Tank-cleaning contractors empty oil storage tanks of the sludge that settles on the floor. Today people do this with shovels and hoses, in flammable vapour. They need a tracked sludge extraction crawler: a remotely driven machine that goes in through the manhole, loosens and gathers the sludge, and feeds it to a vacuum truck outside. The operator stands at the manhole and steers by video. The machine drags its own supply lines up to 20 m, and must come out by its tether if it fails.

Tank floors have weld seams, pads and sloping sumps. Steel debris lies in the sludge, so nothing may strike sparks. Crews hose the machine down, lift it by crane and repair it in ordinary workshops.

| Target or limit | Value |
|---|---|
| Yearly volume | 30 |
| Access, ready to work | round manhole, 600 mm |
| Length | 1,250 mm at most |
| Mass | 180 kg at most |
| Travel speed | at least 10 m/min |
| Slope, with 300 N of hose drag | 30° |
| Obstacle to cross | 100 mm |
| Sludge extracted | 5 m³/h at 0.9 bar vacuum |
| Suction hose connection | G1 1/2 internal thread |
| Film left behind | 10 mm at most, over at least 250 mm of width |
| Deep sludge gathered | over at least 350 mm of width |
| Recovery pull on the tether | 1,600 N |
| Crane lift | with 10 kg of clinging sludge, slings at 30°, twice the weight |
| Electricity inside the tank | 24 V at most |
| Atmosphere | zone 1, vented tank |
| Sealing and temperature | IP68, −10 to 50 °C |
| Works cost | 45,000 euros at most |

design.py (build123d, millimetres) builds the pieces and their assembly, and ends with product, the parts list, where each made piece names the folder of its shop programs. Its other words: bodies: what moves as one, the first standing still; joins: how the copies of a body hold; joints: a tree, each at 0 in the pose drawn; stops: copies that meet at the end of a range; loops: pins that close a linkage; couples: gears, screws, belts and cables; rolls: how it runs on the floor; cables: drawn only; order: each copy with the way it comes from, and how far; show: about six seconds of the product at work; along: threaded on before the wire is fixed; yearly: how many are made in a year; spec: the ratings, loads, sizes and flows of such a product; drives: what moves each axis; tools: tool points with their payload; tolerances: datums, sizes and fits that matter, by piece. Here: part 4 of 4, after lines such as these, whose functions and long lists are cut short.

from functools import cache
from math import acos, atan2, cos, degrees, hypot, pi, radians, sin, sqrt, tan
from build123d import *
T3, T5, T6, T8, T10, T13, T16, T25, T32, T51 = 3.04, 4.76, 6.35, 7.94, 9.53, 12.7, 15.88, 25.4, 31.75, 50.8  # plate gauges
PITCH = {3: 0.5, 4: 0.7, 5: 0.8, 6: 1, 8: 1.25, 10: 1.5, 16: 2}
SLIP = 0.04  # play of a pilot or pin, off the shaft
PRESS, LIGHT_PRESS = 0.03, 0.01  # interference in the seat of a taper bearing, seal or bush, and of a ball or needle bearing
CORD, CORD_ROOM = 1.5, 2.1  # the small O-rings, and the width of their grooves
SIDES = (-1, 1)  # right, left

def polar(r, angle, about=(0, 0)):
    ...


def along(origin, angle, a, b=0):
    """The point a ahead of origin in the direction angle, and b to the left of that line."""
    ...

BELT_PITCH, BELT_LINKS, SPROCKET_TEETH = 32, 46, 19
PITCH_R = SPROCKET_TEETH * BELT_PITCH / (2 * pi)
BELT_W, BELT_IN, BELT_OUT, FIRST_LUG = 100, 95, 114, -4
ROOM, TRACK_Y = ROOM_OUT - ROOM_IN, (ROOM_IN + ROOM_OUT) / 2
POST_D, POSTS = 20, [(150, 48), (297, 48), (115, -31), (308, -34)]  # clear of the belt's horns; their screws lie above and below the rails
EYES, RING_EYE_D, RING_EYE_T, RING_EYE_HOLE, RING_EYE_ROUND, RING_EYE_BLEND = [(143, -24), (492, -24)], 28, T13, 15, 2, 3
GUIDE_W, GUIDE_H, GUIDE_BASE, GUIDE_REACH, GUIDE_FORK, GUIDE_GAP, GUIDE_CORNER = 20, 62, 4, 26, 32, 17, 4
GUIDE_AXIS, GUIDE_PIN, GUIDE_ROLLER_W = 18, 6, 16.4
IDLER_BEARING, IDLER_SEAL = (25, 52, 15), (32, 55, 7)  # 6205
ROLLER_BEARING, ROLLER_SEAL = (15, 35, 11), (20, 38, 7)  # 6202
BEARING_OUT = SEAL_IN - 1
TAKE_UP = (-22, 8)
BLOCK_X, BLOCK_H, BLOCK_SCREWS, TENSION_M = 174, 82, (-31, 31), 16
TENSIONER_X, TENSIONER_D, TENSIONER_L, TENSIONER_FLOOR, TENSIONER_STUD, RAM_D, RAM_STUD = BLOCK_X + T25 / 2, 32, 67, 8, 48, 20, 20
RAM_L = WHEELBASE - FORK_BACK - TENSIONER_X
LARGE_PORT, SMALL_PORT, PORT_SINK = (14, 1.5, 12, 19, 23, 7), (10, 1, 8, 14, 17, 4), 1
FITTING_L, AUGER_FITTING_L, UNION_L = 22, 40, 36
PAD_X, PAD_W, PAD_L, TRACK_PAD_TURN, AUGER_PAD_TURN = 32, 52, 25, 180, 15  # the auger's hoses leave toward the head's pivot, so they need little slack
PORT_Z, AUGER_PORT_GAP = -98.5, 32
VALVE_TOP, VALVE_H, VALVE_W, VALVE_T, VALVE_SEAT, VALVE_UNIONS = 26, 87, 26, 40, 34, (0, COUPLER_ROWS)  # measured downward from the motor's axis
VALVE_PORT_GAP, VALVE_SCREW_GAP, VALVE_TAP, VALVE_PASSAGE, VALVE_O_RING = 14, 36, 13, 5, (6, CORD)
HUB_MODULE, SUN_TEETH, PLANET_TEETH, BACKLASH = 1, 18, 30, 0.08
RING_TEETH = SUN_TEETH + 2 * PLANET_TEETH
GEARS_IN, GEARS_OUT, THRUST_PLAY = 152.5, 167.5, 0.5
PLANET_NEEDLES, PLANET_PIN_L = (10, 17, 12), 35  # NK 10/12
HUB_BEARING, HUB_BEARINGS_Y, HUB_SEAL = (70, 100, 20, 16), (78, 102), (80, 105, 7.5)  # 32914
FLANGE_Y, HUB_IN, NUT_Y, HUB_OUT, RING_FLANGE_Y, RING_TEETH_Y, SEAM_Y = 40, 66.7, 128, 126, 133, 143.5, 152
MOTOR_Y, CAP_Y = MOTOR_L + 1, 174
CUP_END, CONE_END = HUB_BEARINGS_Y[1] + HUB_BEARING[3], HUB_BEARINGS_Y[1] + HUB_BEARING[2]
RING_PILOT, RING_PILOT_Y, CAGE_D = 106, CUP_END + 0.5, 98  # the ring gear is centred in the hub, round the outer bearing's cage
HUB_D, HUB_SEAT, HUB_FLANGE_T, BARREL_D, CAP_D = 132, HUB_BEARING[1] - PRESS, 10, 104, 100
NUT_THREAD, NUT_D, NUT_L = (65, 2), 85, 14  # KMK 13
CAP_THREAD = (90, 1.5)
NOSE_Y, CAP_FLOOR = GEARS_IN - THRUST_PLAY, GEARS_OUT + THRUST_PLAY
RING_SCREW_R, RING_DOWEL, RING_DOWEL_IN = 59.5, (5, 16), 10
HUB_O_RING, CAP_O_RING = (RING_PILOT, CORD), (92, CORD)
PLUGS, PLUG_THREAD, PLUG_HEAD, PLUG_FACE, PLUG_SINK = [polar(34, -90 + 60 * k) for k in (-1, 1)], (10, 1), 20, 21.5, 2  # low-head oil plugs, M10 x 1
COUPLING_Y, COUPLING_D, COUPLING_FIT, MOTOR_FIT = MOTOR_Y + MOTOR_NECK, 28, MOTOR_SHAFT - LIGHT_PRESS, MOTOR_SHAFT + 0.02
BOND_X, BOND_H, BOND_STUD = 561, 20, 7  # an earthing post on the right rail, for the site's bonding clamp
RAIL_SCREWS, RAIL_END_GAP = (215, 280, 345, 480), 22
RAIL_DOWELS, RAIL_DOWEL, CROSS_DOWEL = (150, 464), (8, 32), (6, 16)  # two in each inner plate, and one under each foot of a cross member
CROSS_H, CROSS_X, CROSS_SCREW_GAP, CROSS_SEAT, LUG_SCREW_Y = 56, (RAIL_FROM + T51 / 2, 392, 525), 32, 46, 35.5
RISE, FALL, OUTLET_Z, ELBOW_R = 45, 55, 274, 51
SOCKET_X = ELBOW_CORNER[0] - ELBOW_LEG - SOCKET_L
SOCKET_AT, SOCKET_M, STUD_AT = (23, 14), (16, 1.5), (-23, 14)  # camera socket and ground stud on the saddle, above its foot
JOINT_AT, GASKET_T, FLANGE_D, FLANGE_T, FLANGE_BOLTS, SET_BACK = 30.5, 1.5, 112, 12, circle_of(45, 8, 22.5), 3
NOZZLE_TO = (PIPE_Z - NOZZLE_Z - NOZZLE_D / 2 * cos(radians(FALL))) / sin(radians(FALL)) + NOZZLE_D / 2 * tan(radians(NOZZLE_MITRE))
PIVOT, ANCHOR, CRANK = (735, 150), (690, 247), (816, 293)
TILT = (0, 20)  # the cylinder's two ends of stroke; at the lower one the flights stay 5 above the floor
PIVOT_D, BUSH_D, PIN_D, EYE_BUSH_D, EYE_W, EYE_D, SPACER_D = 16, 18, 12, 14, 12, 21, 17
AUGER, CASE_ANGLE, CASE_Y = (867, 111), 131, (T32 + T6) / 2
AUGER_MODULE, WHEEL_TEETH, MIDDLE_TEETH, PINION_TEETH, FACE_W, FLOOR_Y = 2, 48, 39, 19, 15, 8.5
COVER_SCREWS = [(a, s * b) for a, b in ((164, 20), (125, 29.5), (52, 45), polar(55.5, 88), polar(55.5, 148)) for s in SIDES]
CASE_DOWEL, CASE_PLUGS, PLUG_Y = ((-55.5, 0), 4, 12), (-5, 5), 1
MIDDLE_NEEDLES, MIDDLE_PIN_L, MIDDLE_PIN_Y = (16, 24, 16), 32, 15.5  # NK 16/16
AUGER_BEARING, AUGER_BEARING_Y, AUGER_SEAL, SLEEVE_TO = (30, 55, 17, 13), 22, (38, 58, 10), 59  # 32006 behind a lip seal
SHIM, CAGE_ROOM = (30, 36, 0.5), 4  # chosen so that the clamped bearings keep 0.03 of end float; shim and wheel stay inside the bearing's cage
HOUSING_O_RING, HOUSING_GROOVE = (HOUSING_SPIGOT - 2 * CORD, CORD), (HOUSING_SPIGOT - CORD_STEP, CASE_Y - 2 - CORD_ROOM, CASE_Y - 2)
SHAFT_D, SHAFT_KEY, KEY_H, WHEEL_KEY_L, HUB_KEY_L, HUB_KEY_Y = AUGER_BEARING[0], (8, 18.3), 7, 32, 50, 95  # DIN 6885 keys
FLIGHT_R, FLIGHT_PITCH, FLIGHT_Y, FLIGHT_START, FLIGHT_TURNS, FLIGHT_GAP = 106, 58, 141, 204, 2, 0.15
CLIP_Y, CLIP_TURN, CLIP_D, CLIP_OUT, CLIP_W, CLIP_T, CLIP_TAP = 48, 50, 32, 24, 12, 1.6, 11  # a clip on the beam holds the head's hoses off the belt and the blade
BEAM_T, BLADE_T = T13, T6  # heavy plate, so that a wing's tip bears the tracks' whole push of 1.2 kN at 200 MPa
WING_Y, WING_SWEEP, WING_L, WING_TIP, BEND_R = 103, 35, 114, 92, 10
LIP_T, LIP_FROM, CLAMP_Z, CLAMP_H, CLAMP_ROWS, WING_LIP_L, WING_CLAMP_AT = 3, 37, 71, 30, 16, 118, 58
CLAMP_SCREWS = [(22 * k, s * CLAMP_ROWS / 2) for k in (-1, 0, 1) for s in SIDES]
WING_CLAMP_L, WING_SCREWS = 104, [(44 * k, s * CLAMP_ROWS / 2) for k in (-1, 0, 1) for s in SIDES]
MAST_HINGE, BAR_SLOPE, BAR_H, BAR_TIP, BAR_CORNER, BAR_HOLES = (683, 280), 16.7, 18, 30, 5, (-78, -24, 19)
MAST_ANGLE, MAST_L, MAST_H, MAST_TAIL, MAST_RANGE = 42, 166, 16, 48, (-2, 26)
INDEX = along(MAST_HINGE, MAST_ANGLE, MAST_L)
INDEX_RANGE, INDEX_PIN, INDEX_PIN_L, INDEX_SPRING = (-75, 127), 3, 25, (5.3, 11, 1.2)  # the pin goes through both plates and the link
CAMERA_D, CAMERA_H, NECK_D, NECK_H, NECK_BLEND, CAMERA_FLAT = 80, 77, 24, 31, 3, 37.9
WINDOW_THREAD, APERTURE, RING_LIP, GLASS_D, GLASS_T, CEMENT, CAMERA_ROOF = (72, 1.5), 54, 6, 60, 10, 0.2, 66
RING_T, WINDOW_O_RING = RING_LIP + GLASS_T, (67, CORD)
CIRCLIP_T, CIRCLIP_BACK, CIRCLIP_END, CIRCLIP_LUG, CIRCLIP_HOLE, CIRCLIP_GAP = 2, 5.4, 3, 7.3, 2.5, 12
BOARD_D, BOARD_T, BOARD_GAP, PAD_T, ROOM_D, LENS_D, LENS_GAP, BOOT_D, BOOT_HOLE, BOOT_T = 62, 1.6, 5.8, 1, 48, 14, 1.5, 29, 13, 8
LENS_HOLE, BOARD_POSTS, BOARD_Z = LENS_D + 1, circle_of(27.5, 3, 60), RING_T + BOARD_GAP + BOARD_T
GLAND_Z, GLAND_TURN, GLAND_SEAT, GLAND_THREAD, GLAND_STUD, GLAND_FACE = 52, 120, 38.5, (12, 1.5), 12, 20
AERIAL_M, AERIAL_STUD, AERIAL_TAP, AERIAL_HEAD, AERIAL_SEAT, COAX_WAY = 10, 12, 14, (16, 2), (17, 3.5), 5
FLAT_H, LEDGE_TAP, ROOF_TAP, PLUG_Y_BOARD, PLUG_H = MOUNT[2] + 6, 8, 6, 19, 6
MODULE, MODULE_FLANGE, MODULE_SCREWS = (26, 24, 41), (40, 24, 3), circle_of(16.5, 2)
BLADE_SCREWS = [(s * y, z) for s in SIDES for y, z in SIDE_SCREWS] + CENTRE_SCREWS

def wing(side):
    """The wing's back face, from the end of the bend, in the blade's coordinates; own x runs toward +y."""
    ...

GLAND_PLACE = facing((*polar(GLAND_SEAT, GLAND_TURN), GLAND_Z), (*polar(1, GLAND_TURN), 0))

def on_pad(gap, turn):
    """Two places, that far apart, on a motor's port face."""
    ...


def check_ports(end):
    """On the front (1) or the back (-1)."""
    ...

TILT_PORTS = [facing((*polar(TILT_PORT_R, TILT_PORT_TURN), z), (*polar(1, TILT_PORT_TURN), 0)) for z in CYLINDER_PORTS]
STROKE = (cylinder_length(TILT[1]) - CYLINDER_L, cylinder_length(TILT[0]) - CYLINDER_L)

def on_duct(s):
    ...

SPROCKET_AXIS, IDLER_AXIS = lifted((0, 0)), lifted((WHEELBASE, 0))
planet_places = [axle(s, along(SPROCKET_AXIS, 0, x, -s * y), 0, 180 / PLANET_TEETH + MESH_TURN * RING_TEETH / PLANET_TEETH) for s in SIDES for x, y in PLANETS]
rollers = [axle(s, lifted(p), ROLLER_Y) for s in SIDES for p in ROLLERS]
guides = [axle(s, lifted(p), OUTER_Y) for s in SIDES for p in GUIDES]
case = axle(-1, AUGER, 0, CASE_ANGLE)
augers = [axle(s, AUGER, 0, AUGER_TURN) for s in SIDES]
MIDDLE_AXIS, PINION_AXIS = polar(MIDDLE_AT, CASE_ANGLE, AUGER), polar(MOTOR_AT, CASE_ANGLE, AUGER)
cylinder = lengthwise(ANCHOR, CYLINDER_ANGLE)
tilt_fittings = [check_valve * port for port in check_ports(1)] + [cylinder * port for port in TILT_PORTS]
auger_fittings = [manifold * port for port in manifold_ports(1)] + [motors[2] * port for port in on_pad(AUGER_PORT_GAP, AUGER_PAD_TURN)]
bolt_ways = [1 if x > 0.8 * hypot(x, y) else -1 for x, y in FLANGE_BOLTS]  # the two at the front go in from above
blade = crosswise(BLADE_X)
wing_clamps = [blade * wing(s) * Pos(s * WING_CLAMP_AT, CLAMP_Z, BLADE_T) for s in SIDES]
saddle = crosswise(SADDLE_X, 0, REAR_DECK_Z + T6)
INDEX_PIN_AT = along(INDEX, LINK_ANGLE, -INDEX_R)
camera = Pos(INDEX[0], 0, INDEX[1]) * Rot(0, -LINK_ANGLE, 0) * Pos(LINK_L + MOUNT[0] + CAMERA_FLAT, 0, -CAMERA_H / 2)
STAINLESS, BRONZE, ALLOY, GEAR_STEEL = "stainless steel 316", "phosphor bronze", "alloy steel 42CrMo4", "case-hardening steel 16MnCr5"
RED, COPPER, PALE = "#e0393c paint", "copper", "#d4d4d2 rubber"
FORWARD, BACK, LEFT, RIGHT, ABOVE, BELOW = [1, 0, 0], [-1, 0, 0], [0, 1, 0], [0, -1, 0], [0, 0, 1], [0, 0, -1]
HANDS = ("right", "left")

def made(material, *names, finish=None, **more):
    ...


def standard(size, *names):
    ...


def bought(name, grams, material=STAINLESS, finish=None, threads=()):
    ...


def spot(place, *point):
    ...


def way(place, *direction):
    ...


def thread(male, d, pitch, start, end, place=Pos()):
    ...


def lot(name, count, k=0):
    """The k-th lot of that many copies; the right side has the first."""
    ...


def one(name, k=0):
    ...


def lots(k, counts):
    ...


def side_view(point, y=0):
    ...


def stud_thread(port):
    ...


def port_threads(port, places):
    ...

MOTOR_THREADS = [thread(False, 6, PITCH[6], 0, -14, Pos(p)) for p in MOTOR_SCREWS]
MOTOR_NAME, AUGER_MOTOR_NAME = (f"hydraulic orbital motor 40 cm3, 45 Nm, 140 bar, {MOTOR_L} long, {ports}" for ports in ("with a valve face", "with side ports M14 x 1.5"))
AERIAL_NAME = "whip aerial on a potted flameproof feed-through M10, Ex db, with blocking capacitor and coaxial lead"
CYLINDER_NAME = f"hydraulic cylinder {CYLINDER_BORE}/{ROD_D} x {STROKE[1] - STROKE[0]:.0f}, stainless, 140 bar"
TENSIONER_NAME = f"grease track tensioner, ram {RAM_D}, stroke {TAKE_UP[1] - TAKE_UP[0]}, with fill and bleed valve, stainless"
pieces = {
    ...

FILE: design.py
    **made(BRONZE, "Sprocket", "Idler", "Track roller", "Right hood", "Left hood", "Right cheek", "Left cheek", "Pivot arm", "Flush jet", "Cheek boss"),
    **made(BRONZE, "Guide roller", "Drum", "Drum web", "Right flight", "Left flight", finish=COPPER),
    **made(ALLOY, "Spindle", "Drive hub", finish=RED),
    **made(ALLOY, "Ring gear", finish=RED, threads=[thread(True, *CAP_THREAD, SEAM_Y + 5, GEARS_OUT - 2)]),
    **made(ALLOY, "Drive cap", finish=RED, threads=[thread(False, *CAP_THREAD, SEAM_Y + 2.1, CAP_FLOOR - 3)]),  # screwed on with thread lock, by a pin spanner in its plug holes
    **made(ALLOY, "Nut spacer"),
    **made(GEAR_STEEL, "Sun coupling", "Sun gear", "Planet gear", "Auger pinion", "Middle gear", "Auger wheel"),
    **made("acetal (POM)", "Belt slide", finish="#9a9a98 plastic"),
    **made("rubber NBR", "Intake nozzle", finish="#9a9a98 rubber"),  # antistatic like the belts, and earthed through its spigot
    **made("rubber NBR", "Flange gasket", finish="black rubber"),
    **made("foam", "Lens boot", finish="black rubber"),
    **made("silicone", "Board pad", finish="#9a9a98 rubber"),  # heat-conducting gap pad
    **made("rubber NBR", "Blade lip", "Wing lip", finish=PALE),
    **made("card", "Case gasket", "Motor gasket"),  # they are oil-proof gasket paper
    **made("FR4", "Lamp board"),
    **standard("ISO4762 M10x40", "Rail screw"),
    **standard("ISO4762 M10x30", "Post screw", "Block screw"),
    **standard("ISO7380 M10x25", "Spindle screw"),
    **standard("ISO4762 M8x70", "Mast clamp screw"),
    **standard("ISO4762 M8x60", "Cross screw"),
    **standard("ISO4762 M8x30", "Slide post screw"),
    **standard("ISO4762 M8x25", "Sprocket screw, thread lock", "Axle screw"),
    **standard("ISO4762 M6x45", "Valve screw"),
    **standard("ISO4762 M6x35", "Track motor screw, thread lock"),
    **standard("ISO4762 M6x20", "Slide screw", "Pipe screw"),
    **standard("ISO4762 M6x16", "Auger motor screw, thread lock"),
    **standard("ISO4762 M5x12", "Housing screw"),
    **standard("ISO4017 M5x10", "Clip screw"),
    **standard("ISO7380 M5x8", "Grease plug", "Earth screw"),
    **standard("ISO7380 M3x8", "Board screw, thread lock"),
    **standard("ISO4762 M3x8", "Module screw, thread lock"),
    **standard("ISO10642 M8x75", "Cheek screw"),
    **standard("ISO10642 M8x25", "Beam screw"),
    **standard("ISO10642 M6x45", "Manifold screw"),
    **standard("ISO10642 M6x16", "Pin screw, thread lock", "Shaft screw, thread lock"),
    **standard("ISO10642 M5x16", "Ring screw, thread lock"),
    **standard("ISO10642 M4x16", "Cover screw"),
    **standard("ISO10642 M4x12", "Guide screw"),
    **standard("ISO7380 M8x20", "Mast nut screw"),
    **standard("ISO7380 M5x30", "Index bolt"),
    **standard("ISO7380 M4x16", "Blade screw"),
    **standard("ISO7380 M3x10", "Clamp screw, thread lock", "Wing screw, thread lock"),
    **standard("ISO4017 M8x35", "Flange bolt"),
    **standard("ISO4017 M8x25", "Drum bolt, thread lock"),
    **standard("ISO4017 M6x20", "Ground stud"),
    **standard("ISO4032 M16", "Tensioner nut"),
    **standard("ISO7040 M8", "Flange nut"),
    **standard("ISO4032 M6", "Ground nut"),
    **standard("ISO7040 M5", "Index nut"),
    **standard("ISO7089 M16", "Tensioner washer"),
    **standard("ISO7089 M6", "Slide washer"),
    **standard(f"ISO2338 {CASE_DOWEL[1]}x{CASE_DOWEL[2]}", "Cover dowel"),
    **standard("ISO2338 {}x{}".format(*RAIL_DOWEL), "Rail dowel"),
    **standard("ISO2338 {}x{}".format(*CROSS_DOWEL), "Cross dowel"),
    **standard("ISO2338 {}x{}".format(*RING_DOWEL), "Ring dowel"),
    **standard("BEARING 6205", "Idler bearing inner ring", "Idler bearing outer ring"),
    **standard("BEARING 6202", "Roller bearing inner ring", "Roller bearing outer ring"),
    **standard("BEARING 6805", "Pinion bearing inner ring", "Pinion bearing outer ring"),
    **{f"{name} O-ring": {"bought": "ORING {:g}x{:g}".format(*size), "material": "rubber NBR"}
       for name, size in (("Hub", HUB_O_RING), ("Cap", CAP_O_RING), ("Window", WINDOW_O_RING), ("Housing", HOUSING_O_RING), ("Valve", VALVE_O_RING), ("Spindle", (HUB_BEARING[0], CORD)),
                          ("Shaft", (SHAFT_D, CORD)), ("Idler", (IDLER_BEARING[0], CORD)), ("Roller", (ROLLER_BEARING[0], CORD)))},
    "Sealing washer": bought("bonded seal M5, stainless and NBR", 0.3),
    "Aerial washer": bought("bonded seal M10, stainless and NBR", 1),
    "Bearing shim": bought("precision shim {} x {} x {}".format(*SHIM), 1.2),
    "Axle washer": bought("heavy washer DIN 6340 M8, hardened", 11, "stainless steel 420"),
    "Index spring washer": bought("conical spring washer DIN 6796 M5, stainless", 0.7, "stainless spring steel 301"),
    "Index pin": bought(f"hardened detent pin {INDEX_PIN} x {INDEX_PIN_L} with knob and lanyard, stainless", 6, "stainless steel 420"),
    "Cable gland": bought("barrier cable gland M12 x 1.5, Ex db, IP68, with armour clamp", 32, threads=[thread(True, *GLAND_THREAD, 0, -GLAND_STUD)]),
    "Guide pin": bought(f"coiled spring pin ISO 8750 {GUIDE_PIN} x {GUIDE_FORK}, stainless", 4.5, "stainless spring steel 301"),
    "Tensioner barrel": bought(TENSIONER_NAME, 380, threads=[thread(True, TENSION_M, PITCH[TENSION_M], -T25 + 2, -TENSIONER_STUD)]),
    "Tensioner ram": bought(TENSIONER_NAME, 180, threads=[thread(True, TENSION_M, PITCH[TENSION_M], RAM_L, RAM_L + RAM_STUD)]),
    "Track belt": bought(f"rubber track belt {BELT_W} x {BELT_PITCH} x {BELT_LINKS}, antistatic NBR with steel cords", 5200, "rubber NBR", "#2a2a2a rubber"),
    "Motor case": bought(MOTOR_NAME, 2200, "cast iron", "#8e9092 paint", MOTOR_THREADS + [thread(False, 6, PITCH[6], 0, -VALVE_TAP, p) for p in on_pad(VALVE_SCREW_GAP, TRACK_PAD_TURN)]),
    "Motor shaft": bought(MOTOR_NAME, 130, "hardened shaft steel"),
    "Auger motor case": bought(AUGER_MOTOR_NAME, 2200, "cast iron", "#8e9092 paint", MOTOR_THREADS + port_threads(LARGE_PORT, on_pad(AUGER_PORT_GAP, AUGER_PAD_TURN))),
    "Auger motor shaft": bought(AUGER_MOTOR_NAME, 130, "hardened shaft steel"),
    "Counterbalance valve": bought("dual counterbalance valve, motor flange, 20 L/min, 140 bar", 600, "mild steel S235", "zinc steel", port_threads(LARGE_PORT, [Pos(x, 0, VALVE_T) for x in VALVE_UNIONS])),
    "Pilot check valve": bought("dual pilot-operated check valve with thermal relief, in line, M10 x 1, 10 L/min, 140 bar, pilot ratio 4.5", 460, "mild steel S235", "zinc steel", port_threads(SMALL_PORT, check_ports(-1) + check_ports(1))),
    "Hose fitting": bought("swivel hose end M10 x 1, DN4, with seal", 16, threads=stud_thread(SMALL_PORT)),
    "Auger hose fitting": bought("swivel hose end M14 x 1.5, DN8, with seal", 60, threads=stud_thread(LARGE_PORT)),
    "Tether union": bought("flat-face quick coupler nipple ISO 16028 size 6.3, M14 x 1.5, with seal", 60, threads=stud_thread(LARGE_PORT)),
    "Tilt union": bought("flat-face quick coupler nipple size 5, M10 x 1, with seal", 30, threads=stud_thread(SMALL_PORT)),
    "Hose clip": bought(f"cushioned P-clip DIN 3016, {CLIP_D} x {CLIP_W}, stainless", 14),
    "Nozzle clamp": bought("worm hose clamp DIN 3017, 50 to 70 x 12, stainless", 28),
    "Hub bearing cone": bought("taper roller bearing 32914", 300, "bearing steel 100Cr6"),
    "Hub bearing cup": bought("taper roller bearing 32914", 190, "bearing steel 100Cr6"),
    "Auger bearing cone": bought("taper roller bearing 32006", 110, "bearing steel 100Cr6"),
    "Auger bearing cup": bought("taper roller bearing 32006", 60, "bearing steel 100Cr6"),
    "Planet needle bearing": bought("needle bearing NK 10/12", 10, "bearing steel 100Cr6"),
    "Middle needle bearing": bought("needle bearing NK 16/16", 22, "bearing steel 100Cr6"),
    "Planet pin": bought(f"hardened and ground pin {PLANET_NEEDLES[0]} g6 x {PLANET_PIN_L}, 60 HRC", 21, "bearing steel 100Cr6"),
    "Middle pin": bought(f"hardened and ground pin {MIDDLE_NEEDLES[0]} g6 x {MIDDLE_PIN_L}, 60 HRC", 50, "bearing steel 100Cr6"),
    **{f"{name} seal": bought("double lip shaft seal {} x {} x {}, FKM".format(*size), grams, "rubber FKM", "black rubber")
       for name, size, grams in (("Hub", HUB_SEAL, 45), ("Idler", IDLER_SEAL, 18), ("Roller", ROLLER_SEAL, 9), ("Auger", AUGER_SEAL, 21))},
    "Bearing locknut": bought("bearing locknut KMK 13, with locking insert", 240, "steel C45", threads=[thread(False, *NUT_THREAD, 0, NUT_L)]),
    "Oil plug": bought("low-head oil plug M10 x 1 with seal", 7, "mild steel S235", RED, [thread(True, *PLUG_THREAD, 0, -4)]),
    "Mast lock washer": bought("wedge lock washer pair M8, DIN 25201, stainless", 1.3),
    "Wheel key": bought(f"parallel key DIN 6885 A 8 x 7 x {WHEEL_KEY_L}", 13),
    "Hub key": bought(f"parallel key DIN 6885 A 8 x 7 x {HUB_KEY_L}", 21),
    "Elbow": bought("butt-weld elbow 45 degrees, short radius, 60.3 x 2", 120),
    "Pivot bush": bought("flanged plain bush 16 x 18 x 9, bronze", 6, BRONZE),
    "Eye bush": bought(f"plain bush {PIN_D} x {EYE_BUSH_D} x {EYE_W}, bronze", 4, BRONZE),
    "Cylinder barrel": bought(CYLINDER_NAME, 200, threads=port_threads(SMALL_PORT, TILT_PORTS)),
    "Cylinder rod": bought(CYLINDER_NAME, 90),
    "Camera socket": bought("bulkhead socket M16, 4 poles, Ex db, IP68, with locking ring and potted lead", 30, threads=[thread(True, *SOCKET_M, 0, -T10)]),
    "Window": bought(f"toughened sight glass {GLASS_D} x {GLASS_T}", 70, "glass", "clear"),
    "Window circlip": {**bought(f"circlip DIN 472 {GLASS_D} x {CIRCLIP_T}, stainless", 12, "stainless spring steel 301"), "flexible": True},
    "Earth post": bought(f"hexagon standoff M5 x {BOND_H}, stainless", 8, threads=[thread(True, 5, PITCH[5], 0, -BOND_STUD), thread(False, 5, PITCH[5], BOND_H, BOND_H / 2)]),
    "Camera module": bought("camera module 2 MP with lens and video sender, in a flanged aluminium case, 24 V 3 W, -30 to 85 C", 55, "aluminium 6061-T6", "black paint"),
    "Aerial": bought(AERIAL_NAME, 2),
    "Aerial base": bought(AERIAL_NAME, 10, threads=[thread(True, AERIAL_M, PITCH[AERIAL_M], -AERIAL_HEAD[1], -AERIAL_HEAD[1] - AERIAL_STUD)]),
}

bodies, joints, couples, joins = {"frame": []}, [], [], []


def joint(name, kind, on, at, axis, copies, **more):
    bodies[name] = copies
    joints.append({"name": name, "type": kind, "on": on, "moves": name, "at": at, "axis": axis, **more})


def gears(follows, drive, ratio, *between):
    couples.append({"follows": follows, "drive": drive, "ratio": ratio, "between": list(between)})


def join(how, first, *others):
    joins.extend([first, other, how] for other in others)


def wheel_parts(name, kind, k):
    """A wheel, with the rings and seals that are pressed into it."""
    fitted = lots(k, {f"{kind} bearing outer ring": 2, f"{kind} seal": 2})
    join("press", one(name, k), *fitted)
    return [one(name, k), *fitted]


for k, (s, hand) in enumerate(zip(SIDES, HANDS)):
    track, belt, sprocket = f"{hand} track", one("Track belt", k), one("Sprocket", k)
    joint(track, "hinge", "frame", side_view(SPROCKET_AXIS, s * TRACK_Y), LEFT,
          lots(k, {"Drive hub": 1, "Sprocket": 1, "Sprocket screw, thread lock": 8, "Hub bearing cup": 2, "Hub seal": 1, "Hub O-ring": 1, "Ring dowel": 2, "Ring gear": 1, "Ring screw, thread lock": 8, "Cap O-ring": 1, "Drive cap": 1, "Oil plug": 2}))
    join("press", one("Drive hub", k), *lots(k, {"Hub bearing cup": 2, "Hub seal": 1, "Ring dowel": 2}))
    join("press", one("Motor shaft", k), one("Sun coupling", k))
    join("press", one("Spindle", k), *lot("Planet pin", 3, k))
    join("press", one("Inner plate", k), *lot("Rail dowel", len(RAIL_DOWELS), k))
    join("press", one("Rail", k), *lot("Cross dowel", len(CROSS_X), k))
    for n in range(3):
        planet, needles = one("Planet gear", 3 * k + n), one("Planet needle bearing", 3 * k + n)
        joint(f"{hand} planet {n + 1}", "hinge", "frame", spot(planet_places[3 * k + n], 0, 0, GEARS_IN), LEFT, [planet, needles])
        gears(f"{hand} planet {n + 1}", track, RING_TEETH / PLANET_TEETH, planet, one("Ring gear", k))
        join("press", planet, needles)
    joint(f"{hand} sun", "hinge", "frame", side_view(SPROCKET_AXIS, s * MOTOR_Y), LEFT, lots(k, {"Motor shaft": 1, "Sun coupling": 1, "Sun gear": 1}))
    gears(f"{hand} sun", f"{hand} planet 1", -PLANET_TEETH / SUN_TEETH, one("Sun gear", k), one("Planet gear", 3 * k))
    joint(f"{hand} take-up", "slide", "frame", side_view(IDLER_AXIS, s * TRACK_Y), FORWARD,
          lots(k, {"Tensioner ram": 1, "Fork head": 1, "Fork arm": 2, "Idler axle": 1, "Idler spacer": 1, "Idler sleeve": 2, "Idler O-ring": 2, "Idler bearing inner ring": 2}),
          range=list(TAKE_UP), holds_by=lots(k, {"Tensioner barrel": 1, "Tensioner ram": 1}))  # the grease behind the ram keeps the setting
    join("weld", one("Fork head", k), *lot("Fork arm", 2, k))
    joint(f"{hand} idler", "hinge", f"{hand} take-up", side_view(IDLER_AXIS, s * TRACK_Y), LEFT, wheel_parts("Idler", "Idler", k))
    couples.append({"follows": f"{hand} idler", "drive": track, "between": [one("Idler", k), sprocket], "belt": belt})
    for n in range(3):
        joint(f"{hand} roller {n + 1}", "hinge", "frame", spot(rollers[3 * k + n], 0, 0, 0), LEFT, wheel_parts("Track roller", "Roller", 3 * k + n))
        ahead, its_wheel = (f"{hand} roller {n + 2}", one("Track roller", 3 * k + n + 1)) if n < 2 else (track, sprocket)
        couples.append({"follows": f"{hand} roller {n + 1}", "drive": ahead, "between": [one("Track roller", 3 * k + n), its_wheel], "belt": belt})
        joint(f"{hand} guide {n + 1}", "hinge", "frame", spot(guides[3 * k + n], 0, 0, GUIDE_AXIS), ABOVE, [one("Guide roller", 3 * k + n)])
        join("press", one("Guide bracket", 3 * k + n), one("Guide pin", 3 * k + n))
    join("weld", f"{hand.title()} side plate-1", *lot("Plate post", len(POSTS), k), *lot("Lifting eye", len(EYES), k))
    join("weld", one("Drum", k), one("Drum web", k), *lot(f"{hand.title()} flight", FLIGHT_TURNS))
    join("weld", *lot(f"{hand.title()} flight", FLIGHT_TURNS))
    join("weld", f"{hand.title()} hood-1", f"{hand.title()} cheek-1", one("Pivot arm", k), *lot("Flush jet", 2, k))
    join("weld", f"{hand.title()} blade-1", one("Wing gusset", k))
    join("weld", one("Camera bar", k), one("Pipe lug", k), "Mast stop-1")
    join("press", one("Head lug", k), one("Pivot bush", k))
    join("press", one("Bearing housing", k), one("Auger bearing cup", k), one("Auger seal", k))

join("weld", "Main pipe-1", "Riser-1", "Pipe stub-1", *lot("Pipe lug", 4), *lot("Strap tab", 4))
join("weld", "Elbow-1", "Riser-1", "Hose socket-1")
join("weld", "Rear saddle-1", "Hose socket-1", "Saddle foot-1")
join("weld", "Tether lug-1", "Rear saddle-1", "Saddle foot-1")
join("weld", "Pipe stub-1", "Pipe flange-1")
join("weld", "Intake duct-1", "Pipe flange-2", "Nozzle spigot-1", *lot("Duct saddle", 2))
join("clamp", "Intake nozzle-1", "Nozzle spigot-1", "Nozzle clamp-1")
join("weld", "Lug base-1", *lot("Duct saddle", 2), *lot("Head lug", 2))
join("weld", "Right cheek-1", *lot("Cheek boss", 2))
join("weld", "Camera mount-1", "Camera link-1", "Camera housing-1")
join("glue", "Window ring-1", "Window-1")  # silicone cement
join("press", "Gear case-1", "Middle pin-1", "Cover dowel-1")
join("press", "Middle gear-1", "Middle needle bearing-1")
join("press", "Auger pinion-1", "Pinion bearing inner ring-1")
join("press", "Cylinder barrel-1", "Eye bush-1")
join("press", "Cylinder rod-1", "Eye bush-2")

joint("head tilt", "hinge", "frame", side_view(PIVOT), RIGHT,
      ["Gear case-1", "Case gasket-1", "Case cover-1", "Cover dowel-1", "Middle pin-1", "Auger motor case-1", "Motor gasket-3", "Pinion bearing outer ring-1", "Pivot pin-1", "Crank pin-1",
       *lot("Auger hose fitting", 2, 1), "Right hood-1", "Left hood-1", "Right cheek-1", "Left cheek-1",
       *lots(0, {"Cover screw": len(COVER_SCREWS), "Grease plug": 2, "Auger motor screw, thread lock": 3, "Bearing housing": 2, "Housing screw": 8, "Auger bearing cup": 2, "Auger seal": 2,
                 "Housing O-ring": 2, "Sealing washer": 2, "Pivot arm": 2, "Flush jet": 4, "Cheek boss": 2, "Cheek spacer": 2, "Cheek screw": 2, "Pin cap": 4, "Pin screw, thread lock": 4, "Crank spacer": 2})], range=list(TILT))
joint("cylinder swing", "hinge", "frame", side_view(ANCHOR), RIGHT, ["Cylinder barrel-1", "Eye bush-1", *lot("Hose fitting", 2, 1)])
joint("cylinder stroke", "slide", "cylinder swing", side_view(ANCHOR), way(cylinder, 0, 0, 1), ["Cylinder rod-1", "Eye bush-2"], range=list(STROKE))
joint("auger", "hinge", "head tilt", side_view(AUGER), LEFT,
      ["Auger shaft-1", "Auger wheel-1", "Wheel key-1",
       *lots(0, {"Bearing shim": 2, "Auger bearing cone": 2, "Shaft O-ring": 2, "Hub key": 2, "Auger sleeve": 2, "Auger hub": 2, "Shaft cap": 2, "Shaft screw, thread lock": 4, "Drum": 2, "Drum web": 2,
                 "Right flight": FLIGHT_TURNS, "Left flight": FLIGHT_TURNS, "End disc": 2, "Drum bolt, thread lock": 8})])
joint("middle gear", "hinge", "head tilt", side_view(MIDDLE_AXIS), LEFT, ["Middle gear-1", "Middle needle bearing-1"])
joint("auger motor", "hinge", "head tilt", side_view(PINION_AXIS), LEFT, ["Auger motor shaft-1", "Auger pinion-1", "Pinion bearing inner ring-1"])
gears("middle gear", "auger", -WHEEL_TEETH / MIDDLE_TEETH, "Middle gear-1", "Auger wheel-1")
gears("auger motor", "middle gear", -MIDDLE_TEETH / PINION_TEETH, "Auger pinion-1", "Middle gear-1")
joint("mast", "hinge", "frame", side_view(MAST_HINGE), RIGHT, ["Mast-1", "Index spring washer-1", *lots(0, {"Index plate": 2, "Index bolt": 3, "Index nut": 3})],
      range=list(MAST_RANGE), holds_by=["Mast nut-1", "Mast-1"])
joint("camera index", "hinge", "mast", side_view(INDEX), RIGHT,
      ["Camera link-1", "Camera mount-1", "Camera housing-1", "Window ring-1", "Window-1", "Lamp board-1", "Camera module-1", "Cable gland-1", "Aerial washer-1", "Aerial base-1", "Aerial-1",
       "Window circlip-1", "Window O-ring-1", "Lens boot-1", "Board pad-1", *lots(0, {"Board screw, thread lock": 3, "Module screw, thread lock": 2})], range=list(INDEX_RANGE), holds_by=["Index pin-1", "Index plate-2"], after={"index pin": INDEX_PIN_L + 1})  # it is held only at the holes, 12 degrees apart
joint("index pin", "slide", "camera index", side_view(INDEX_PIN_AT), LEFT, ["Index pin-1"], range=[0, INDEX_PIN_L + 1], comes_out=True)


# ---------------------------------------------------------------- order of assembly
def put(copies, source=None, travel=0, **more):
    return {"put": [copies] if isinstance(copies, str) else list(copies), **({"from": source, "travel": travel} if source else {}), **more}


def group(name, *steps_of_it):
    return {"group": name, "steps": list(steps_of_it)}


def against(direction):
    return [-v for v in direction]


def wheel_steps(name, kind, core, k, out):
    ends = list(zip((2 * k, 2 * k + 1), (against(out), out)))
    return [put(one(name, k)), put(one(core, k), out, 80),
            *[put([one(f"{kind} bearing inner ring", n), one(f"{kind} bearing outer ring", n)], end, 40) for n, end in ends],
            *[put(one(f"{kind} {part}", n), end, 30) for part in ("seal", "O-ring", "sleeve") for n, end in ends]]


def track_steps(k):
    hand, out = HANDS[k], [0, SIDES[k], 0]
    inward, each = against(out), range(3 * k, 3 * k + 3)
    return [
        group(f"{hand} hub", put(one("Drive hub", k)),
              *[put([one("Hub bearing cone", n), one("Hub bearing cup", n)], end, 40) for n, end in ((2 * k, inward), (2 * k + 1, out))],
              put(one("Hub seal", k), inward, 15), put(lot("Ring dowel", 2, k), out, 15), put(one("Sprocket", k), out, 40), put(lot("Sprocket screw, thread lock", 8, k), out, 35)),
        *[group(f"planet {n + 1}", put(one("Planet gear", n)), put(one("Planet needle bearing", n), out, 25)) for n in each],
        *[group(f"roller {n + 1}", *wheel_steps("Track roller", "Roller", "Roller axle", n, out)) for n in each],
        *[group(f"guide {n + 1}", put(one("Guide bracket", n)), put(one("Guide roller", n), out, 30), put(one("Guide pin", n), ABOVE, 40)) for n in each],
        group(f"{hand} idler", *wheel_steps("Idler", "Idler", "Idler spacer", k, out)),
        group(f"{hand} fork", put(one("Fork head", k)), put(one("Fork arm", 2 * k), inward, 10), put(one("Fork arm", 2 * k + 1), out, 10),
              put(f"@{hand} idler", FORWARD, 130), put(one("Idler axle", k), out, 100)),
        group(f"{hand} tensioner", put(one("Tension block", k)), put(lots(k, {"Tensioner barrel": 1, "Tensioner ram": 1}), FORWARD, 50),
              put(one("Tensioner washer", k), BACK, 25), put(one("Tensioner nut", k), BACK, 25), put(f"@{hand} fork", FORWARD, 25)),
        group(f"{hand} side plate", put(f"{hand.title()} side plate-1"), put(lot("Plate post", len(POSTS), k), inward, 10), put(lot("Lifting eye", len(EYES), k), out, 15),
              *[put(f"@guide {n + 1}", out, 10) for n in each], put(lot("Guide screw", 12, k), out, 35)),
        group(f"{hand} motor", put(lots(k, {"Motor case": 1, "Motor shaft": 1})), put(one("Sun coupling", k), out, 25)),
        group(f"{hand} valve", put(one("Counterbalance valve", k)), put(lot("Valve O-ring", 2, k), FORWARD, 5), put(lot("Tether union", 2, k), BACK, 15)),
        group(f"{hand} rail", put(one("Rail", k)), put(lot("Cross dowel", len(CROSS_X), k), ABOVE, 10)),
        group(f"{hand} track", put(one("Inner plate", k)), put(lot("Rail dowel", len(RAIL_DOWELS), k), inward, 20), put(one("Spindle", k), inward, 100), put(lot("Spindle screw", 8, k), inward, 30),
              put(lot("Planet pin", 3, k), out, 25), put(one("Motor gasket", k), inward, 85), put(f"@{hand} motor", inward, 120), put(lot("Track motor screw, thread lock", 3, k), out, 60),
              put(f"@{hand} valve", BACK, 20), put(lot("Valve screw", 2, k), BACK, 50), put(one("Hub sleeve", k), out, 105), put(one("Spindle O-ring", k), out, 95),
              put(f"@{hand} hub", out, 105), put(one("Nut spacer", k), out, 50), put(one("Bearing locknut", k), out, 50), put(one("Sun gear", k), out, 25),
              put(one("Hub O-ring", k), out, 45), put(one("Ring gear", k), out, 55), put(lot("Ring screw, thread lock", 8, k), out, 45), *[put(f"@planet {n + 1}", out, 25) for n in each],
              put(one("Cap O-ring", k), out, 20), put(one("Drive cap", k), out, 20), put(lot("Oil plug", 2, k), out, 10),
              put(f"@{hand} tensioner", out, 30), put(lot("Block screw", 2, k), inward, 35),
              *[put(f"@roller {n + 1}", out, 20) for n in each], put(lot("Axle washer", 3, k), inward, 10), put(lot("Axle screw", 3, k), inward, 30),
              put(lot("Slide post", 2, k), out, 20), put(lot("Slide post screw", 2, k), inward, 35), put(one("Belt slide", k), ABOVE, 20),
              put(lot("Slide washer", 2, k), ABOVE, 15), put(lot("Slide screw", 2, k), ABOVE, 35),
              put(one("Track belt", k), in_place="wound"),  # the belt is endless: with the grease let out and the idler back, it is levered on from the side
              put(f"@{hand} side plate", out, 110), put(lot("Post screw", len(POSTS), k), inward, 35),
              put(f"@{hand} rail", inward, 45), put(lot("Rail screw", len(RAIL_SCREWS), k), inward, 45))]


def auger_steps(k):
    hand, out = HANDS[k].title(), [0, SIDES[k], 0]
    return [group(f"housing {k + 1}", put(one("Bearing housing", k)), put(lots(k, {"Auger bearing cone": 1, "Auger bearing cup": 1}), out, 35), put(one("Auger seal", k), out, 15),
                  put(one("Housing O-ring", k), in_place="opened")),  # it is stretched over the spigot into its groove
            group(f"hood {k + 1}", put(f"{hand} hood-1"), put(f"{hand} cheek-1", ABOVE, 20), put(one("Pivot arm", k), BACK, 20), put(lot("Flush jet", 2, k), ABOVE, 20),
                  *[put(lot("Cheek boss", 2), LEFT, 10)] * (k == 0)),
            group(f"drum {k + 1}", put(one("Drum", k)), put(one("Drum web", k), out, 25),
                  put(one(f"{hand} flight", 1), against(out), 65), put(one(f"{hand} flight", 0), out, 65))]


def auger_fitting_steps(k):
    out, hood = [0, SIDES[k], 0], put(f"@hood {k + 1}", [0, SIDES[k], 0], 150)
    return [put(one("Bearing shim", k), out, 110), put(f"@housing {k + 1}", out, 120), put(lot("Housing screw", 4, k), out, 30),
            put(one("Shaft O-ring", k), out, 95), put(one("Auger sleeve", k), out, 95),
            put(one("Hub key", k), way(augers[k], 1, 0, 0), 10), put(one("Auger hub", k), out, 75), put(one("Shaft cap", k), out, 10), put(lot("Shaft screw, thread lock", 2, k), out, 20),
            *([put(lot("Cheek spacer", 2), out, 10), hood, put(lot("Cheek screw", 2), out, 80)] if k else [hood]),
            put(f"@drum {k + 1}", out, 130), put(one("End disc", k), out, 20), put(lot("Drum bolt, thread lock", 4, k), out, 30)]


DOWN_DUCT, OFF_DUCT = way(on_duct(0), 0, 0, 1), way(on_duct(0), 1, 0, 0)
UNDER_CAMERA, ALONG_LINK = way(camera, 0, 0, -1), way(camera, 1, 0, 0)
WING_WAYS = [way(place, 0, 0, 1) for place in wing_clamps]
order = [
    *track_steps(0), *track_steps(1), *auger_steps(0), *auger_steps(1),
    group("check valve", put("Pilot check valve-1"), put(lot("Hose fitting", 2), FORWARD, 15), put(lot("Tilt union", 2), BACK, 15)),
    group("manifold", put("Hose manifold-1"), put(lot("Auger hose fitting", 2), FORWARD, 15), put(lot("Tether union", 2, 2), BACK, 15)),
    group("camera fork", put("Mast stop-1"), put("Camera bar-1", RIGHT, 10), put("Camera bar-2", LEFT, 10)),
    group("pipe", put("Main pipe-1"), put("Pipe stub-1", DOWN_DUCT, 20), put("Pipe flange-1", DOWN_DUCT, 20), put("Riser-1", BACK, 20), put("Elbow-1", BACK, 20), put("Hose socket-1", BACK, 20),
          put("Rear saddle-1", BELOW, 35), put("Saddle foot-1", BELOW, 10), put("Tether lug-1", BACK, 10), put(["Pipe lug-1", "Pipe lug-3"], RIGHT, 10), put(["Pipe lug-2", "Pipe lug-4"], LEFT, 10),
          put(lot("Strap tab", 4), ABOVE, 10), put("@camera fork", ABOVE, 10),
          put("Camera socket-1", BACK, 15), put("Ground stud-1", FORWARD, 21), put("Ground nut-1", BACK, 20)),
    group("duct", put("Intake duct-1"), put("Pipe flange-2", against(DOWN_DUCT), 15), put(lot("Duct saddle", 2), OFF_DUCT, 20), put("Lug base-1", OFF_DUCT, 10), put(lot("Head lug", 2), OFF_DUCT, 10),
          put("Pivot bush-1", RIGHT, 12), put("Pivot bush-2", LEFT, 12), put("Nozzle spigot-1", DOWN_DUCT, 10), put("Intake nozzle-1", DOWN_DUCT, 30), put("Nozzle clamp-1", DOWN_DUCT, 90)),
    group("suction line", put("@pipe"), put("Flange gasket-1", DOWN_DUCT, 5), put("@duct", DOWN_DUCT, 30),
          *[step for n, ((_, y), w) in enumerate(zip(FLANGE_BOLTS, bolt_ways))
            for step in (put(one("Flange nut", n), RIGHT if y > 0 else LEFT, 50), put(one("Flange bolt", n), [-w * v for v in DOWN_DUCT], 36))]),
    group("cylinder", put(["Cylinder barrel-1", "Cylinder rod-1"]), put(lot("Eye bush", 2), RIGHT, 15), put(lot("Hose fitting", 2, 1), way(tilt_fittings[2], 0, 0, 1), 15)),
    group("scraper", put("Scraper beam-1"), put(["Right blade-1", "Centre blade-1", "Left blade-1"], FORWARD, 10), put(lot("Wing gusset", 2), FORWARD, 10), put(lot("Blade screw", len(BLADE_SCREWS)), FORWARD, 20),
          put(lot("Blade lip", 3), FORWARD, 10), put(lot("Blade clamp", 3), FORWARD, 10), put(lot("Clamp screw, thread lock", 3 * len(CLAMP_SCREWS)), FORWARD, 15),
          *[put(lot(name, count, k), WING_WAYS[k], 15) for k in (0, 1) for name, count in (("Wing lip", 1), ("Wing clamp", 1), ("Wing screw, thread lock", len(WING_SCREWS)))]),
    group("middle gear", put("Middle gear-1"), put("Middle needle bearing-1", RIGHT, 25)),
    group("pinion", put("Auger pinion-1"), put(["Pinion bearing inner ring-1", "Pinion bearing outer ring-1"], RIGHT, 10)),
    group("auger shaft", put("Auger shaft-1"), put("Wheel key-1", way(augers[0], 1, 0, 0), 10), put("Auger wheel-1", RIGHT, 155)),
    group("head", put("Gear case-1"), put(["Middle pin-1", "Cover dowel-1"], RIGHT, 35), put("Motor gasket-3", LEFT, 10), put(["Auger motor case-1", "Auger motor shaft-1"], LEFT, 35), put(lot("Auger motor screw, thread lock", 3), RIGHT, 45),
          put(lot("Auger hose fitting", 2, 1), way(auger_fittings[2], 0, 0, 1), 15), put("@middle gear", RIGHT, 30), put("@pinion", RIGHT, 25), put("@auger shaft", RIGHT, 150),
          put("Case gasket-1", RIGHT, 120), put("Case cover-1", RIGHT, 120), put(lot("Cover screw", len(COVER_SCREWS)), RIGHT, 20),
          put(lot("Sealing washer", 2), way(case, 1, 0, 0), 10), put(lot("Grease plug", 2), way(case, 1, 0, 0), 10),
          *auger_fitting_steps(0), *auger_fitting_steps(1)),
    group("window", put("Window ring-1"), put("Window-1", against(UNDER_CAMERA), 20), put("Window circlip-1", against(UNDER_CAMERA), 10), put("Window O-ring-1", against(UNDER_CAMERA), 10)),
    group("camera", put("Camera housing-1"), put("Camera mount-1", against(ALONG_LINK), 10), put("Camera link-1", against(ALONG_LINK), 10),
          put("Cable gland-1", way(camera * GLAND_PLACE, 0, 0, 1), 15), *[put(copy, against(UNDER_CAMERA), 20) for copy in ("Aerial washer-1", ["Aerial base-1", "Aerial-1"])],
          put("Camera module-1", UNDER_CAMERA, 70), put(lot("Module screw, thread lock", 2), UNDER_CAMERA, 75),
          *[put(copy, UNDER_CAMERA, 35) for copy in ("Board pad-1", "Lamp board-1", lot("Board screw, thread lock", 3), "Lens boot-1", "@window")]),
    group("mast", put("Index plate-1"), put("Mast-1", LEFT, 10), put("@camera", LEFT, 50), put("Index plate-2", LEFT, 10),
          put(lot("Index bolt", 3), RIGHT, 35), put("Index spring washer-1", LEFT, 10), put(lot("Index nut", 3), LEFT, 10), put("Index pin-1", LEFT, 30)),
    put("@right track"), put(["Rear member-1", *lot("Cross member", 2)], ABOVE, 100), put(lot("Cross screw", 6), ABOVE, 70),
    put("@left track", path=[[0, 0, -10], [0, 60, 0]]), put(lot("Cross screw", 6, 1), ABOVE, 70),
    put("Earth post-1", ABOVE, 10), put("Earth screw-1", ABOVE, 10), put("@scraper", FORWARD, 30), put(lot("Beam screw", 4), FORWARD, 30), put("Hose clip-1", ABOVE, 10), put("Clip screw-1", ABOVE, 15),
    put("@suction line", ABOVE, 280), put(lot("Pipe screw", 6), ABOVE, 25), put("@manifold", BACK, 220), put("@check valve", BACK, 180), put(lot("Manifold screw", 2), ABOVE, 50),
    put("@head", FORWARD, 120), put("Pivot pin-1", RIGHT, 95),
    put("@cylinder", path=[[0, 0, 15], [40, 0, 40]]), put(lots(0, {"Crank spacer": 2, "Anchor spacer": 2}), ABOVE, 30), put(["Crank pin-1", "Anchor pin-1"], RIGHT, 95),

    *[put([one(name, n) for n in range(k, 6, 2)], [0, s, 0], 20) for name in ("Pin cap", "Pin screw, thread lock") for k, s in enumerate(SIDES)],
    put("Mast nut-1", ABOVE, 25), put("Mast lock washer-1", RIGHT, 10), put("Mast nut screw-1", RIGHT, 25),
    put("@mast", side_view(polar(1, MAST_ANGLE)), 90), put("Mast spacer-1", ABOVE, 25), put("Mast lock washer-2", LEFT, 10), put("Mast clamp screw-1", LEFT, 75)]


# ---------------------------------------------------------------- hoses and cables
HOSE_D, TILT_HOSE_D, CABLE_D, CORE_D, COAX_D, GREY = 14, 8, 6, 1.5, 1.8, "#77797a rubber"  # the first four cables are hydraulic hoses, DN8 and DN4


def line(d, *through, finish="black rubber"):
    return {"d": d, "finish": finish, "through": [[body, [round(v, 2) for v in point], list(heading)] for body, point, heading in through]}


def on_frame(*point, heading=FORWARD):
    return "frame", point, heading


def mouth(body, place, z, leaving=True):
    return body, spot(place, 0, 0, z), way(place, 0, 0, 1 if leaving else -1)


def laid(x, y, z, to_left=0, rising=0, body="frame"):
    """A place that a hose passes, and the angles at which it heads."""
    level, rise = polar(1, rising)
    return body, (x, y, z), [round(v, 3) for v in (*polar(level, to_left), rise)]


def looped(angle, z, turning, falling=0):
    """A place on a lead's loop round the camera module; the loops let the board be plugged outside the housing."""
    return "camera index", spot(camera, *polar(ROOM_D / 2 - 3.5, angle), z), way(camera, *polar(turning, angle + 90), -falling)


# The hoses run under the pipe and below the posts' screws, turn left between belt and flange, and hang in a free bow from the clip to the head.
AUGER_HOSES = [[(135, -18, 163, 0, -18), (215, -17, 153), (470, -20, 153), (548, -1, 162, 44, 17), (580, 67, 178, 58, -4), (612, 94, 175, 26, -13)],
               [(135, 18, 163, 0, -18), (215, 8, 142, -8, -6), (330, -8, 139), (470, -16, 139), (552, 4, 148, 45, 17), (582, 63, 164, 56, -2), (620, 92, 157, 27, -22)]]
TILT_HOSES = [[(108, -9, 180, 12, -38), (170, -5, 161), (330, -3, 162), (470, 5, 165), (541, 9, 158, 31, 3), (572, 73, 172, 57, -3), (609, 107, 189, 17, 41), (693, 83, 226, -20, 22, "cylinder swing")],
              [(108, 9, 180, -12, -38), (170, 5, 161), (330, 6, 157), (470, 5, 156), (540, 9, 142, 31, 0), (575, 73, 163, 52, 2), (619, 112, 186, 14, 42), (730, 95, 245, -25, 9, "cylinder swing")]]
plugs = [camera * Pos(0, s * PLUG_Y_BOARD, BOARD_Z) for s in SIDES]
cables = [
    *[line(d, mouth("frame", ends[k], length), *[laid(*place) for place in route], mouth(body, ends[k + 2], length, leaving=False), finish=GREY)
      for d, routes, ends, length, body in ((HOSE_D, AUGER_HOSES, auger_fittings, AUGER_FITTING_L, "head tilt"), (TILT_HOSE_D, TILT_HOSES, tilt_fittings, FITTING_L, "cylinder swing"))
      for k, route in enumerate(routes)],
    line(CABLE_D, mouth("frame", saddle * Pos(SOCKET_AT), T10), on_frame(130, 36, 222), on_frame(200, 36, 217), on_frame(535, 36, 217), on_frame(595, 57, 228, heading=[0.87, 0.05, 0.5]),
         on_frame(660, 62, 280, heading=[0.75, 0, 0.66]), on_frame(708, 46, 314, heading=[0.62, -0.5, 0.6]),
         ("mast", side_view(along(MAST_HINGE, MAST_ANGLE, 100), 16), side_view(polar(1, MAST_ANGLE))),
         ("mast", side_view(along(MAST_HINGE, MAST_ANGLE, 150), 50), [0.5, 0.7, 0.45]), ("camera index", spot(camera, -58, 72, 45), way(camera, 1, 0, 0.2)),
         mouth("camera index", camera * GLAND_PLACE, 22, leaving=False), mouth("camera index", camera * GLAND_PLACE, -GLAND_STUD, leaving=False), finish=GREY),
    line(CORE_D, mouth("camera index", camera * GLAND_PLACE, -GLAND_STUD, leaving=False), *[looped(GLAND_TURN + a, GLAND_Z, 1) for a in (25, 80, 140, 200)], looped(20, 48, 1, 0.3), looped(68, 40, 1, 0.7),
         mouth("camera index", plugs[1], PLUG_H, leaving=False), finish="red plastic"),
    line(CORE_D, mouth("camera index", plugs[0], PLUG_H), *[looped(a, 39, -1) for a in (245, 185, 130)], ("camera index", spot(camera, 0, MODULE[1] / 2, 39), way(camera, 0.6, -1, 0)), finish="red plastic"),
    line(COAX_D, mouth("camera index", camera, CAMERA_ROOF), mouth("camera index", camera, CAMERA_H + NECK_H - AERIAL_HEAD[1] - AERIAL_STUD))]


def seats(size, diameter, *places, ra=0.8):
    return {"features": [{"at": [0, diameter / 2, z], "size": size, "ra": ra} for z in places]}


# Bearing seats are held closer than plain turning, and the seals' lands are plunge-ground; the holes that lie in two pieces are finished together.
hub_seats = [y + HUB_BEARING[2] / 2 for y in HUB_BEARINGS_Y]
tolerances = {
    "Drive hub": {"features": seats("JS6", HUB_SEAT, *hub_seats)["features"] + seats("JS6", RING_PILOT, CONE_END)["features"]},
    "Ring gear": seats("h6", RING_PILOT - SLIP, CONE_END),
    "Sun coupling": seats("JS6", COUPLING_FIT, COUPLING_Y + 5),
    "Spindle": seats("h6", HUB_BEARING[0], hub_seats[0]),
    "Bearing housing": seats("JS6", AUGER_BEARING[1] - PRESS, AUGER_BEARING_Y + AUGER_BEARING[3] / 2),
    "Auger shaft": seats("h6", SHAFT_D, 0),
    "Idler": seats("JS6", IDLER_BEARING[1] - LIGHT_PRESS, -BEARING_OUT, BEARING_OUT),
    "Idler axle": seats("h6", IDLER_BEARING[0], TRACK_Y),
    "Track roller": seats("JS6", ROLLER_BEARING[1] - LIGHT_PRESS, -BEARING_OUT, BEARING_OUT),
    "Roller axle": seats("h6", ROLLER_BEARING[0], -BEARING_OUT, BEARING_OUT),
    "Planet gear": seats("JS6", PLANET_NEEDLES[1] - LIGHT_PRESS, (GEARS_IN + GEARS_OUT) / 2),
    "Middle gear": seats("JS6", MIDDLE_NEEDLES[1] - LIGHT_PRESS, 0),
    **{f"{name} sleeve": seats("h8", seal[0], 5, ra=0.4) for name, seal in (("Hub", HUB_SEAL), ("Idler", IDLER_SEAL), ("Roller", ROLLER_SEAL), ("Auger", AUGER_SEAL))},
    "together": [["Pivot arm", "Gear case"], ["Gear case", "Case cover"], ["Right cheek", "Left cheek"]]}


def driven(distance):
    return {"roll": distance, **{f"{hand} track": round(degrees(distance / PITCH_R), 1) for hand in HANDS}}


product = {
    "name": "Tracked sludge extraction crawler",
    "yearly": 30,
    "pieces": pieces,
    "bodies": bodies,
    "joins": joins,
    "joints": joints,
    "couples": couples,
    "stops": [{"joint": f"{hand} take-up", "at": end, "between": [one("Idler axle", k), one("Inner plate", k)]} for k, hand in enumerate(HANDS) for end in TAKE_UP]
             + [{"joint": "cylinder stroke", "at": end, "between": ["Cylinder rod-1", "Cylinder barrel-1"]} for end in STROKE]
             + [{"joint": "mast", "at": MAST_RANGE[0], "between": ["Mast-1", "Mast stop-1"]}, {"joint": "index pin", "at": 0, "between": ["Index pin-1", "Index plate-2"]}],
    "rolls": {"along": FORWARD, "wheels": []},  # it runs on its two belts, which the sprockets drive; no wheel touches the floor
    "loops": [{"between": ["cylinder stroke", "head tilt"], "at": side_view(CRANK), "axis": RIGHT}],
    # Motors of 45 Nm (70 at 140 bar) through 4.33 : 1 on the tracks and 2.53 : 1 on the auger; the cylinder pulls 3.3 kN at 140 bar on a lever of 106 mm.
    # The brakes are locked oil: a counterbalance valve on each track motor, which lets it creep slowly, and a dual pilot check valve under the deck,
    #   which shuts 20 cm3 in with the cylinder, so that the rated torque moves the head half a degree and a cut tether doesn't drop it
    "drives": [*[{"joint": f"{hand} track", "by": lots(k, {"Motor case": 1, "Motor shaft": 1}), "rated": 150, "peak": 260, "speed": 118, "brake": True} for k, hand in enumerate(HANDS)],
               {"joint": "head tilt", "by": ["Cylinder barrel-1", "Cylinder rod-1"], "rated": 200, "peak": 300, "speed": 10, "brake": True},
               {"joint": "auger", "by": ["Auger motor case-1", "Auger motor shaft-1"], "rated": 100, "peak": 160, "speed": 540}],
    "tools": [{"on": "Gear case-1", "at": side_view(AUGER), "payload_kg": 10}],  # sludge that clings to the augers, an estimate
    # Oil: a power pack outside the tank, 140 bar and 20 L/min, with a valve section each for the right track, the left track, the augers and the head's tilt;
    #   each section has two tether hoses of 20 m with quick couplers: DN8 straight to each track's valve (3.4 L/min), DN12 to the manifold and on by DN8 to the augers (9.1 L/min, 3 m/s),
    #   DN5 to the check valve and on by DN4 to the cylinder. A stroke is too small to purge these, so the tether's pair is flushed coupled end to end, and the cylinder is bled at its hose ends.
    #   With VG46 the augers' line loses 7 bar at 40 C and 35 at 10 C, so their rated 79 bar remain, and the return stays under the 50 bar
    #   that the motors' seals bear without a drain; in frost the pack warms its oil. Its cross-port relief valves limit a jam; its stop button drops the pump and dumps the oil.
    #   The tether's grip is shackled to the tether lug, so that no pull reaches a coupler or the plug.
    # 24 V, 0.5 A: fused and watched for earth leaks at the pack's panel, to the camera socket; the armoured camera cable takes it to J1 of the lamp board, whose own fuse feeds the LEDs and,
    #   by J2, the camera module. The housing is flameproof, Ex db IIB T5 Gb, for the zone 1 of a vented tank; a gas monitor at the pack cuts the 24 V when the venting fails.
    #   Its 4.4 W warm the housing by 15 K, and the module, on heat-conducting paste, by 20 K. The video goes back on the cable's other pair; the aerial serves a monitor close by.
    #   The tether's earth wire goes on the ground stud.
    "cables": cables,
    "order": order,
    "tolerances": tolerances,
    "show": [{"move": {"head tilt": TILT[1], "mast": 10}, "seconds": 1},
             {"light": True, "seconds": 0.4},
             {"move": {"head tilt": 0, "mast": 0, "auger": 360}, "seconds": 1.2},
             {"move": {**driven(400), "auger": 1440}, "seconds": 2.2, "steady": True},
             {"move": {**driven(200), "auger": 1800, "head tilt": TILT[1] / 2}, "seconds": 1.2}],
    "spec": {"grams": 160000, "size": [1100, 420, None], "volts": 24, "ip": 68, "use": "wet", "celsius": [-10, 50],
             "mates": [["Hose socket-1", "G1 1/2"]],
             "flows": [{"of": "oil sludge", "bar": 0.9, "in": spot(on_duct(NOZZLE_TO), 0, 0, -10), "out": side_view((SOCKET_X + 3, OUTLET_Z)), "bore": 38}],  # the 0.9 bar are a vacuum
             # The suction hose's drag, a recovery by the tether, a lift at twice the laden weight with slings at 30 degrees, a wing's tip against a wall, a jammed auger, and the oil.
             # With sludge on the head the centre of mass lies 120 behind the front eyes, which then bear 1.3 kN each; they are sized for 1.8.
             "loads": [{"on": "Hose socket-1", "newtons": 300, "way": BACK}, {"on": "Tether lug-1", "newtons": 1600, "way": BACK}, {"on": "Lifting eye-2", "newtons": 1800, "way": ABOVE},
                       {"on": "Left blade-1", "newtons": 1200, "way": BACK, "at": spot(blade * wing(1), WING_L, CLAMP_Z, BLADE_T)},
                       {"joint": "auger", "newton_metres": 160}, {"in": "Hose manifold-1", "bar": 140}]},
}
